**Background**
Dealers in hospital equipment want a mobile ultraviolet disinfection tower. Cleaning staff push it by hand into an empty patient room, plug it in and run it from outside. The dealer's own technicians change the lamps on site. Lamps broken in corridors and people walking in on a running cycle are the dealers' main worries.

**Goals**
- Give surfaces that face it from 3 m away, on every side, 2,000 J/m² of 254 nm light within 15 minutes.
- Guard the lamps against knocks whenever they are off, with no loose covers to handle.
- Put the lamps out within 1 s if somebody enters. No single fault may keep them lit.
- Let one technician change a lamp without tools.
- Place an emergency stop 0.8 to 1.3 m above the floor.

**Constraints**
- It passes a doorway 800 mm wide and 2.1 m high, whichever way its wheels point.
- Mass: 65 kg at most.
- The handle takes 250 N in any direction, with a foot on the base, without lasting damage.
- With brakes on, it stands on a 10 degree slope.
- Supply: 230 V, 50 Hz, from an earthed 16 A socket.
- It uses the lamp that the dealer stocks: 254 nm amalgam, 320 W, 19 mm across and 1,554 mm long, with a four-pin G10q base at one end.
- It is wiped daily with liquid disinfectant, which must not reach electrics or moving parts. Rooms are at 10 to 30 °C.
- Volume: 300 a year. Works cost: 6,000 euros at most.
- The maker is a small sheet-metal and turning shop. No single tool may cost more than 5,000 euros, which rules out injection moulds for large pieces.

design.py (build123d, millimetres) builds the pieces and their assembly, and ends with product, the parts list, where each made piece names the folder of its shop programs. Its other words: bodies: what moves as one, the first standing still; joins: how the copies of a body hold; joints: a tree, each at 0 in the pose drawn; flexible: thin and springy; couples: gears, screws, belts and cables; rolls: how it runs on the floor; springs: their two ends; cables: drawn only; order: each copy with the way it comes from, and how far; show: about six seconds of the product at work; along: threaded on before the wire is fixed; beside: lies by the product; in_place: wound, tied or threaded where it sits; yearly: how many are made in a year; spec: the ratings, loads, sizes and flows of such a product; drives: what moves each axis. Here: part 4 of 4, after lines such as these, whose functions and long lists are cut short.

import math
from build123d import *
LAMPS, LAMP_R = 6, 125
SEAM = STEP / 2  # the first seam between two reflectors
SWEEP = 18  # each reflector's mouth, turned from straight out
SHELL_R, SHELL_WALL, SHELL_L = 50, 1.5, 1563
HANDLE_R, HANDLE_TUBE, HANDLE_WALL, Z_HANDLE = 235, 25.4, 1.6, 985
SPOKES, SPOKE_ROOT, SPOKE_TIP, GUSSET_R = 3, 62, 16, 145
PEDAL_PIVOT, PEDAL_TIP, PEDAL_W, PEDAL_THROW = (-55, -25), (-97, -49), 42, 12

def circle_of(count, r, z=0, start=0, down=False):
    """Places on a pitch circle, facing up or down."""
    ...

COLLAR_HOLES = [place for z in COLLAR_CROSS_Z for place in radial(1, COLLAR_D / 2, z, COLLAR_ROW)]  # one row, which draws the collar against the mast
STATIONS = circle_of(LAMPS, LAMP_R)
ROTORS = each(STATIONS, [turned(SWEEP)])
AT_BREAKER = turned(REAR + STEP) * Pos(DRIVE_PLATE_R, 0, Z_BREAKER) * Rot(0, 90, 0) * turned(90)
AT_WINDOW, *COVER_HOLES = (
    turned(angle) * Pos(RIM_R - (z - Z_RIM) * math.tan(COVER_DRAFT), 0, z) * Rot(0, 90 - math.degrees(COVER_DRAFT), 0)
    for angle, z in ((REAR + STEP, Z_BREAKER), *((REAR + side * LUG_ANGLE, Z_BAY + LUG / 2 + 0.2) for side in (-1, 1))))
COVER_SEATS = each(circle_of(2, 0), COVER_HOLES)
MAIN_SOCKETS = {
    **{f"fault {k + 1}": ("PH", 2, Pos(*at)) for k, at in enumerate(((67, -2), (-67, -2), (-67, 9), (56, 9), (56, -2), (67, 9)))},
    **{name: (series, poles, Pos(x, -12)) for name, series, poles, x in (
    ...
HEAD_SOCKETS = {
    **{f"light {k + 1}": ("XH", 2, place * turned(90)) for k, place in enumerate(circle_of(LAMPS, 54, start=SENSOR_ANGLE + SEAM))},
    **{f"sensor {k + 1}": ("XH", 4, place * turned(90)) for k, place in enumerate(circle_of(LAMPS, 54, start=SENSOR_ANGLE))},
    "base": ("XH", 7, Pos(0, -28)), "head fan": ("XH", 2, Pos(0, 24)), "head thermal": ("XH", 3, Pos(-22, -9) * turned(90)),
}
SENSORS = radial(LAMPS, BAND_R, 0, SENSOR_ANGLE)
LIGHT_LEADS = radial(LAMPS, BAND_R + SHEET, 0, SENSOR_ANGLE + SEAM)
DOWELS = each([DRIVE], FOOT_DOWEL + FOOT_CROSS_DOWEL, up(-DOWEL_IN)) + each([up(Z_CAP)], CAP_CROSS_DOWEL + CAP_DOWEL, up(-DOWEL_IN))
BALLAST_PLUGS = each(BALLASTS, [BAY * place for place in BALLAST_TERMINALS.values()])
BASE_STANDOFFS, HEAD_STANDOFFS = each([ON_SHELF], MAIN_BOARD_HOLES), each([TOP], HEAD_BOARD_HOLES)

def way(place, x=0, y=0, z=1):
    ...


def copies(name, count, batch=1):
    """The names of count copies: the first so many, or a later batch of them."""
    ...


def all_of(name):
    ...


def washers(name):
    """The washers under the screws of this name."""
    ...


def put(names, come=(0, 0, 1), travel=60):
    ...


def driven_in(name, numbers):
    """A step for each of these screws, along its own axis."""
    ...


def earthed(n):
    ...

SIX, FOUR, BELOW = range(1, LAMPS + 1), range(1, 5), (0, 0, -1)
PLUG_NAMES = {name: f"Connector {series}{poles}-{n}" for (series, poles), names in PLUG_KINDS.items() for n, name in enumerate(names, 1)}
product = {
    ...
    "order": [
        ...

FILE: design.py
        put("Mains inlet-1", BELOW), put(all_of("Inlet screw"), BELOW),
        *earthed(1),
        put(["Foot sensor-1", "Door socket-1"], BELOW), put(["Foot sensor nut-1", "Door socket nut-1"]),
        put(["Mains filter-1", "Power supply-1"]), put(all_of("Unit screw")),
        put(copies("Supply washer", 4), BELOW), put(copies("Supply lock washer", 4), BELOW), put(all_of("Supply screw"), BELOW),
        *[put([f"Fan frame-{n}", f"Fan rotor-{n}"]) for n in (1, 2)], put(copies("Fan guard", 2)), put(all_of("Fan screw")),
        {"group": "sun", "steps": [
            {"put": ["Sun gear-1"]}, put(["Sun bearing outer ring-1", "Sun bearing inner ring-1"], BELOW),
            put("Bearing retainer-1", BELOW), put(all_of("Retainer screw"), BELOW), put("Mast foot-1", BELOW, 120), put("Sun circlip-1", travel=100), put("Dowel-1", BELOW)]},
        {"group": "home gear", "steps": [{"put": ["Hub gear-3"]}, put("Home magnet-1")]},
        *[{"group": f"spindle {n}", "steps": [
            {"put": [f"Socket post-{n}"]}, put(f"Grommet-{n}", BELOW), put(f"Lamp socket-{n}"), *driven_in("Socket set screw", [n]),
            put([f"Hub bearing outer ring-{n}", f"Hub bearing inner ring-{n}"]), put(f"Hub circlip-{n}"), put(f"Lower hub-{n}"),
            put("@home gear" if n == 3 else f"Hub gear-{n}", BELOW), put(copies("Washer", 3, n), BELOW), put(copies("Gear screw", 3, n), BELOW)]} for n in SIX],

        {"group": "motor", "steps": [
            {"put": ["Motor plate-1"]}, put(["Gear motor-1", "Motor shaft-1"], BELOW), put(washers("Motor screw")), put(all_of("Motor screw")),
            put("Slip hub-1"), *driven_in("Pinion set screw", [1]), put("Pinion-1"), put("Slip hub nut-1")]},
        {"group": "drive", "steps": [
            {"put": ["Drive plate-1"]}, put(copies("Deck spacer", LAMPS)), put(all_of("Spacer screw"), BELOW),
            *earthed(2), put("Mounting rail-1", BELOW), put(washers("Rail screw"), BELOW), put(all_of("Rail screw"), BELOW),
            # These slide on from the rail's ends; their sprung claws also let them off through the hatch
            put("Contactor-1", (-1, 0, 0), 80), put("Contactor-2", (1, 0, 0), 80), put("Rail end clip-1", (1, 0, 0), 30), put("Rail end clip-2", (-1, 0, 0), 30),
            # Contactors and block are wired here, on the bench and face up, with the six ballast leads
            put("Distribution block-1", BELOW), put(washers("Block screw"), BELOW), put(all_of("Block screw"), BELOW),
            put("Breaker plate-1", way(AT_BREAKER)), *driven_in("Breaker plate screw", (1, 2)), put("Breaker rail-1", way(AT_BREAKER)),
            put(washers("Breaker rail screw"), way(AT_BREAKER)), *driven_in("Breaker rail screw", (1, 2)), put("Breaker-1", way(AT_BREAKER, 1, 0, 0)),
            put(copies("Pillar", LAMPS), BELOW), put(all_of("Drive plate screw")),
            put("@sun"), put(all_of("Foot screw"), BELOW),
            *[put(f"@spindle {n}", travel=120) for n in SIX], put(all_of("Post screw"), BELOW),  # greased; each gear goes down over a setting pin in its timing hole
            put("@motor", BELOW), put(all_of("Motor plate screw"), BELOW),
            put("Home sensor-1", BELOW), put("Home sensor nut-1", BELOW)]},
        put("Thermal switch-1"), put(copies("Thermal switch screw", 2)),
        put("@drive", travel=100), put(copies("Pillar screw", LAMPS), BELOW),  # the leads from chassis and filter go into their clamps through the open hatch
        put(copies("Lamp ballast", LAMPS), travel=100), put(all_of("Ballast screw"), travel=100),
        *[put(f"Ballast plug-{n}", way(place), 12) for n, place in enumerate(BALLAST_PLUGS, 1)],
        {"group": "main board", "steps": [{"put": ["Main board-1"]}, put([PLUG_NAMES[name] for name in MAIN_SOCKETS])]},
        {"group": "shelf", "steps": [
            {"put": ["Board shelf-1"]}, put(copies("Pillar", 2, 4), BELOW), put(all_of("Shelf screw")), put(copies("Base standoff", 4)), put(copies("Board screw", 4), BELOW),
            put("@main board"), put(copies("Board screw", 4, 2))]},
        put("@shelf", travel=100), put(copies("Pillar screw", 2, 4), BELOW, 20),
        {"group": "deck", "steps": [{"put": ["Deck-1"]}, put(copies("Deck lip", LAMPS + 1)), put("Deck seal-1", BELOW)]},
        put("@deck", travel=80), put(all_of("Deck screw")),
        {"group": "handle", "steps": [
            {"put": ["Handle ring-1"]}, *[put(f"Spoke-{k + 1}", way(ray, -1, 0, 0), 25) for k, ray in enumerate(circle_of(SPOKES, 0, start=SEAM))], put("Handle collar-1", BELOW, 100),
            {"put": ["Conduit-1"], "path": [[0, 4, 0], [0, 0, -100]]}, put("Control plate-1")]},
        {"group": "controls", "steps": [
            {"put": ["Control box lid-1"]}, put(["Stop button bezel-1", "Stop button head-1"]), put(["Main switch bezel-1", "Main switch knob-1"]),
            put(copies("Panel nut", 2), BELOW), put("Stop button contacts-1", BELOW), put("Main switch contacts-1", BELOW)]},
        {"group": "mast", "steps": [
            {"put": ["Mast-1"]}, put("Mast seal-1", BELOW), put("@handle", travel=1000), *driven_in("Collar screw", range(1, len(COLLAR_HOLES) + 1)),
            put("Control box-1"), put(washers("Control box screw")), put(all_of("Control box screw")), {"put": ["Conduit sleeve-1"], "in_place": "threaded"},
            # Both ends of the mast are still open. The stop lead follows a draw cord down the sleeve and out of the mast's foot, where its crimped contacts are clicked into their plug
            put("@controls"), put(all_of("Control lid screw"))]},
        # While the mast hangs over its foot, its three leads are passed down the foot's way by hand, the widest plug first, and taken up at the open hatch
        put("@mast", travel=100), put("Dowel-2", way(DOWELS[1]), 20), *driven_in("Mast screw", SIX),
        *[{"group": f"reflector {n}", "steps": [
            {"put": [f"End disc-{2 * n}"]}, put(f"Upper bush-{n}"), put(f"Upper hub-{n}"), put(copies("Top disc screw", 3, n), BELOW),
            put(f"Reflector shell-{n}", BELOW), put(copies("Shell screw", 2, 2 * n)), put(f"Mirror liner-{n}", BELOW, SHELL_L + 10),
            put(f"End disc-{2 * n - 1}", BELOW), put(copies("Shell screw", 2, 2 * n - 1), BELOW)]} for n in SIX],
        *[put(f"@reflector {n}", travel=1600) for n in SIX],
        *[{"put": copies("Foot disc screw", 3, n), "path": [[0, 0, 20], way(ROTORS[n - 1], 120, 0, 0)]} for n in SIX],
        *[{"put": [f"Post seal-{n}"], "path": [[0, 0, 15], way(ROTORS[n - 1], 120, 0, 0)]} for n in SIX],
        put("Mast cap-1"), put("Dowel-3", way(DOWELS[2]), 20), *driven_in("Mast screw", (7, 8, 9)), put("Dowel-4"),
        {"group": "light ring", "steps": [
            {"put": ["Light band-1"]}, put(copies("Lid post", LAMPS)), *driven_in("Band screw", SIX),
            *[put(f"LED strip-{n}", way(LIGHT_LEADS[n - 1]), 30) for n in SIX]]},
        {"group": "head", "steps": [
            {"put": ["Dish rim-1"]}, put("Dish floor-1", BELOW), put(copies("Dish spacer", LAMPS)), put("Top plate-1"), put("@light ring"), put(all_of("Dish screw"), BELOW),
            put("Warning lens-1")]},
        put("@head"), put(all_of("Cap screw")), *earthed(3), put("Mast lead clip-1"), put(washers("Clip screw")), put("Clip screw-1"),  # the mast's leads lie under the head board
        put(["Head fan frame-1", "Head fan rotor-1"]), put("Head fan guard-1"), put(all_of("Head fan screw")), put("Thermal switch-2"), put(copies("Thermal switch screw", 2, 2)),
        {"group": "head board", "steps": [{"put": ["Head board-1"]}, put([PLUG_NAMES[name] for name in HEAD_SOCKETS])]},
        put(copies("Head standoff", len(HEAD_STANDOFFS))), put("@head board"), put(all_of("Board screw")[8:]),
        # At the works each lamp comes straight down through its upper hub
        *[{"group": f"lamp {n}", "steps": [{"put": [f"Lamp {piece}-{n}" for piece in ("base", "tube", "cap")]}, put(f"Lamp seal-{n}", BELOW)]} for n in SIX],
        *[put(f"@lamp {n}", travel=1650) for n in SIX],
        put(copies("Lamp holder", LAMPS), travel=130), put(all_of("Holder screw")), put(copies("Lamp cup", LAMPS), travel=80),
        put(copies("Lamp spring", LAMPS), travel=80), put(copies("Lamp strap", LAMPS)), put(all_of("Strap screw")),
        *[put(f"Holder shield-{n}", way(STATIONS[n - 1], 1, 0, 0), 80) for n in SIX],
        *[put(f"Motion sensor-{n}", way(SENSORS[n - 1], z=-1), 20) for n in SIX], put("Head lid-1"), put(all_of("Lid screw")),
        {"group": "front cover", "steps": [{"put": ["Base cover-1"]}, put(copies("Seam strip", 2), (0, 1, 0), 20), put(copies("Rating plate", 2), (0, -1, 0), 20)]},
        put("@front cover", (0, -1, 0), 300), put("Rear cover-1", (0, 1, 0), 300), put("Window cap-1", way(AT_WINDOW), 20),
        *[put(name, way(seat), 20) for name, seat in zip(washers("Cover screw"), COVER_SEATS)], *driven_in("Cover screw", FOUR),
        put(["Service hatch-1", "Terminal hatch-1"], BELOW), put(all_of("Hatch screw"), BELOW), put(copies("Dust filter", 2), BELOW),
        put(["Cord plug-1", "Door cap-1"], BELOW, 30), put(["Remote control-1", "Remote screen-1"]),
    ],
    "beside": ["Remote control-1", "Remote screen-1"],
    "show": [
        {"move": {"reflector 1": 180 - SWEEP}, "seconds": 1},
        {"move": {f"swivel {n}": 60 for n in FOUR}, "seconds": 0.4},
        {"move": {f"swivel {n}": 0 for n in FOUR}, "seconds": 0.4},
        {"move": {"roll": 150}, "seconds": 0.8},
        {"move": {"pedal 3": PEDAL_THROW, "pedal 4": PEDAL_THROW, "main switch": 90}, "seconds": 0.4},
        {"light": True, "seconds": 0.4},
        {"move": {"reflector 1": 720, "fan 1": 7200, "fan 2": 7200, "head fan": 7200}, "seconds": 4, "steady": True},
    ],
    "spec": {
        "grams": 61000,
        "volts": 230, "watts": 2100,
        "loads": [{"on": "Handle ring-1", "newtons": 250, "way": push, "at": [0, -HANDLE_R, Z_HANDLE]} for push in ([0, 1, 0], [1, 0, 0], [0, 0, -1])],  # a hand's full force, with a foot on the base; braked and free, it tips from 142 N
    },
}
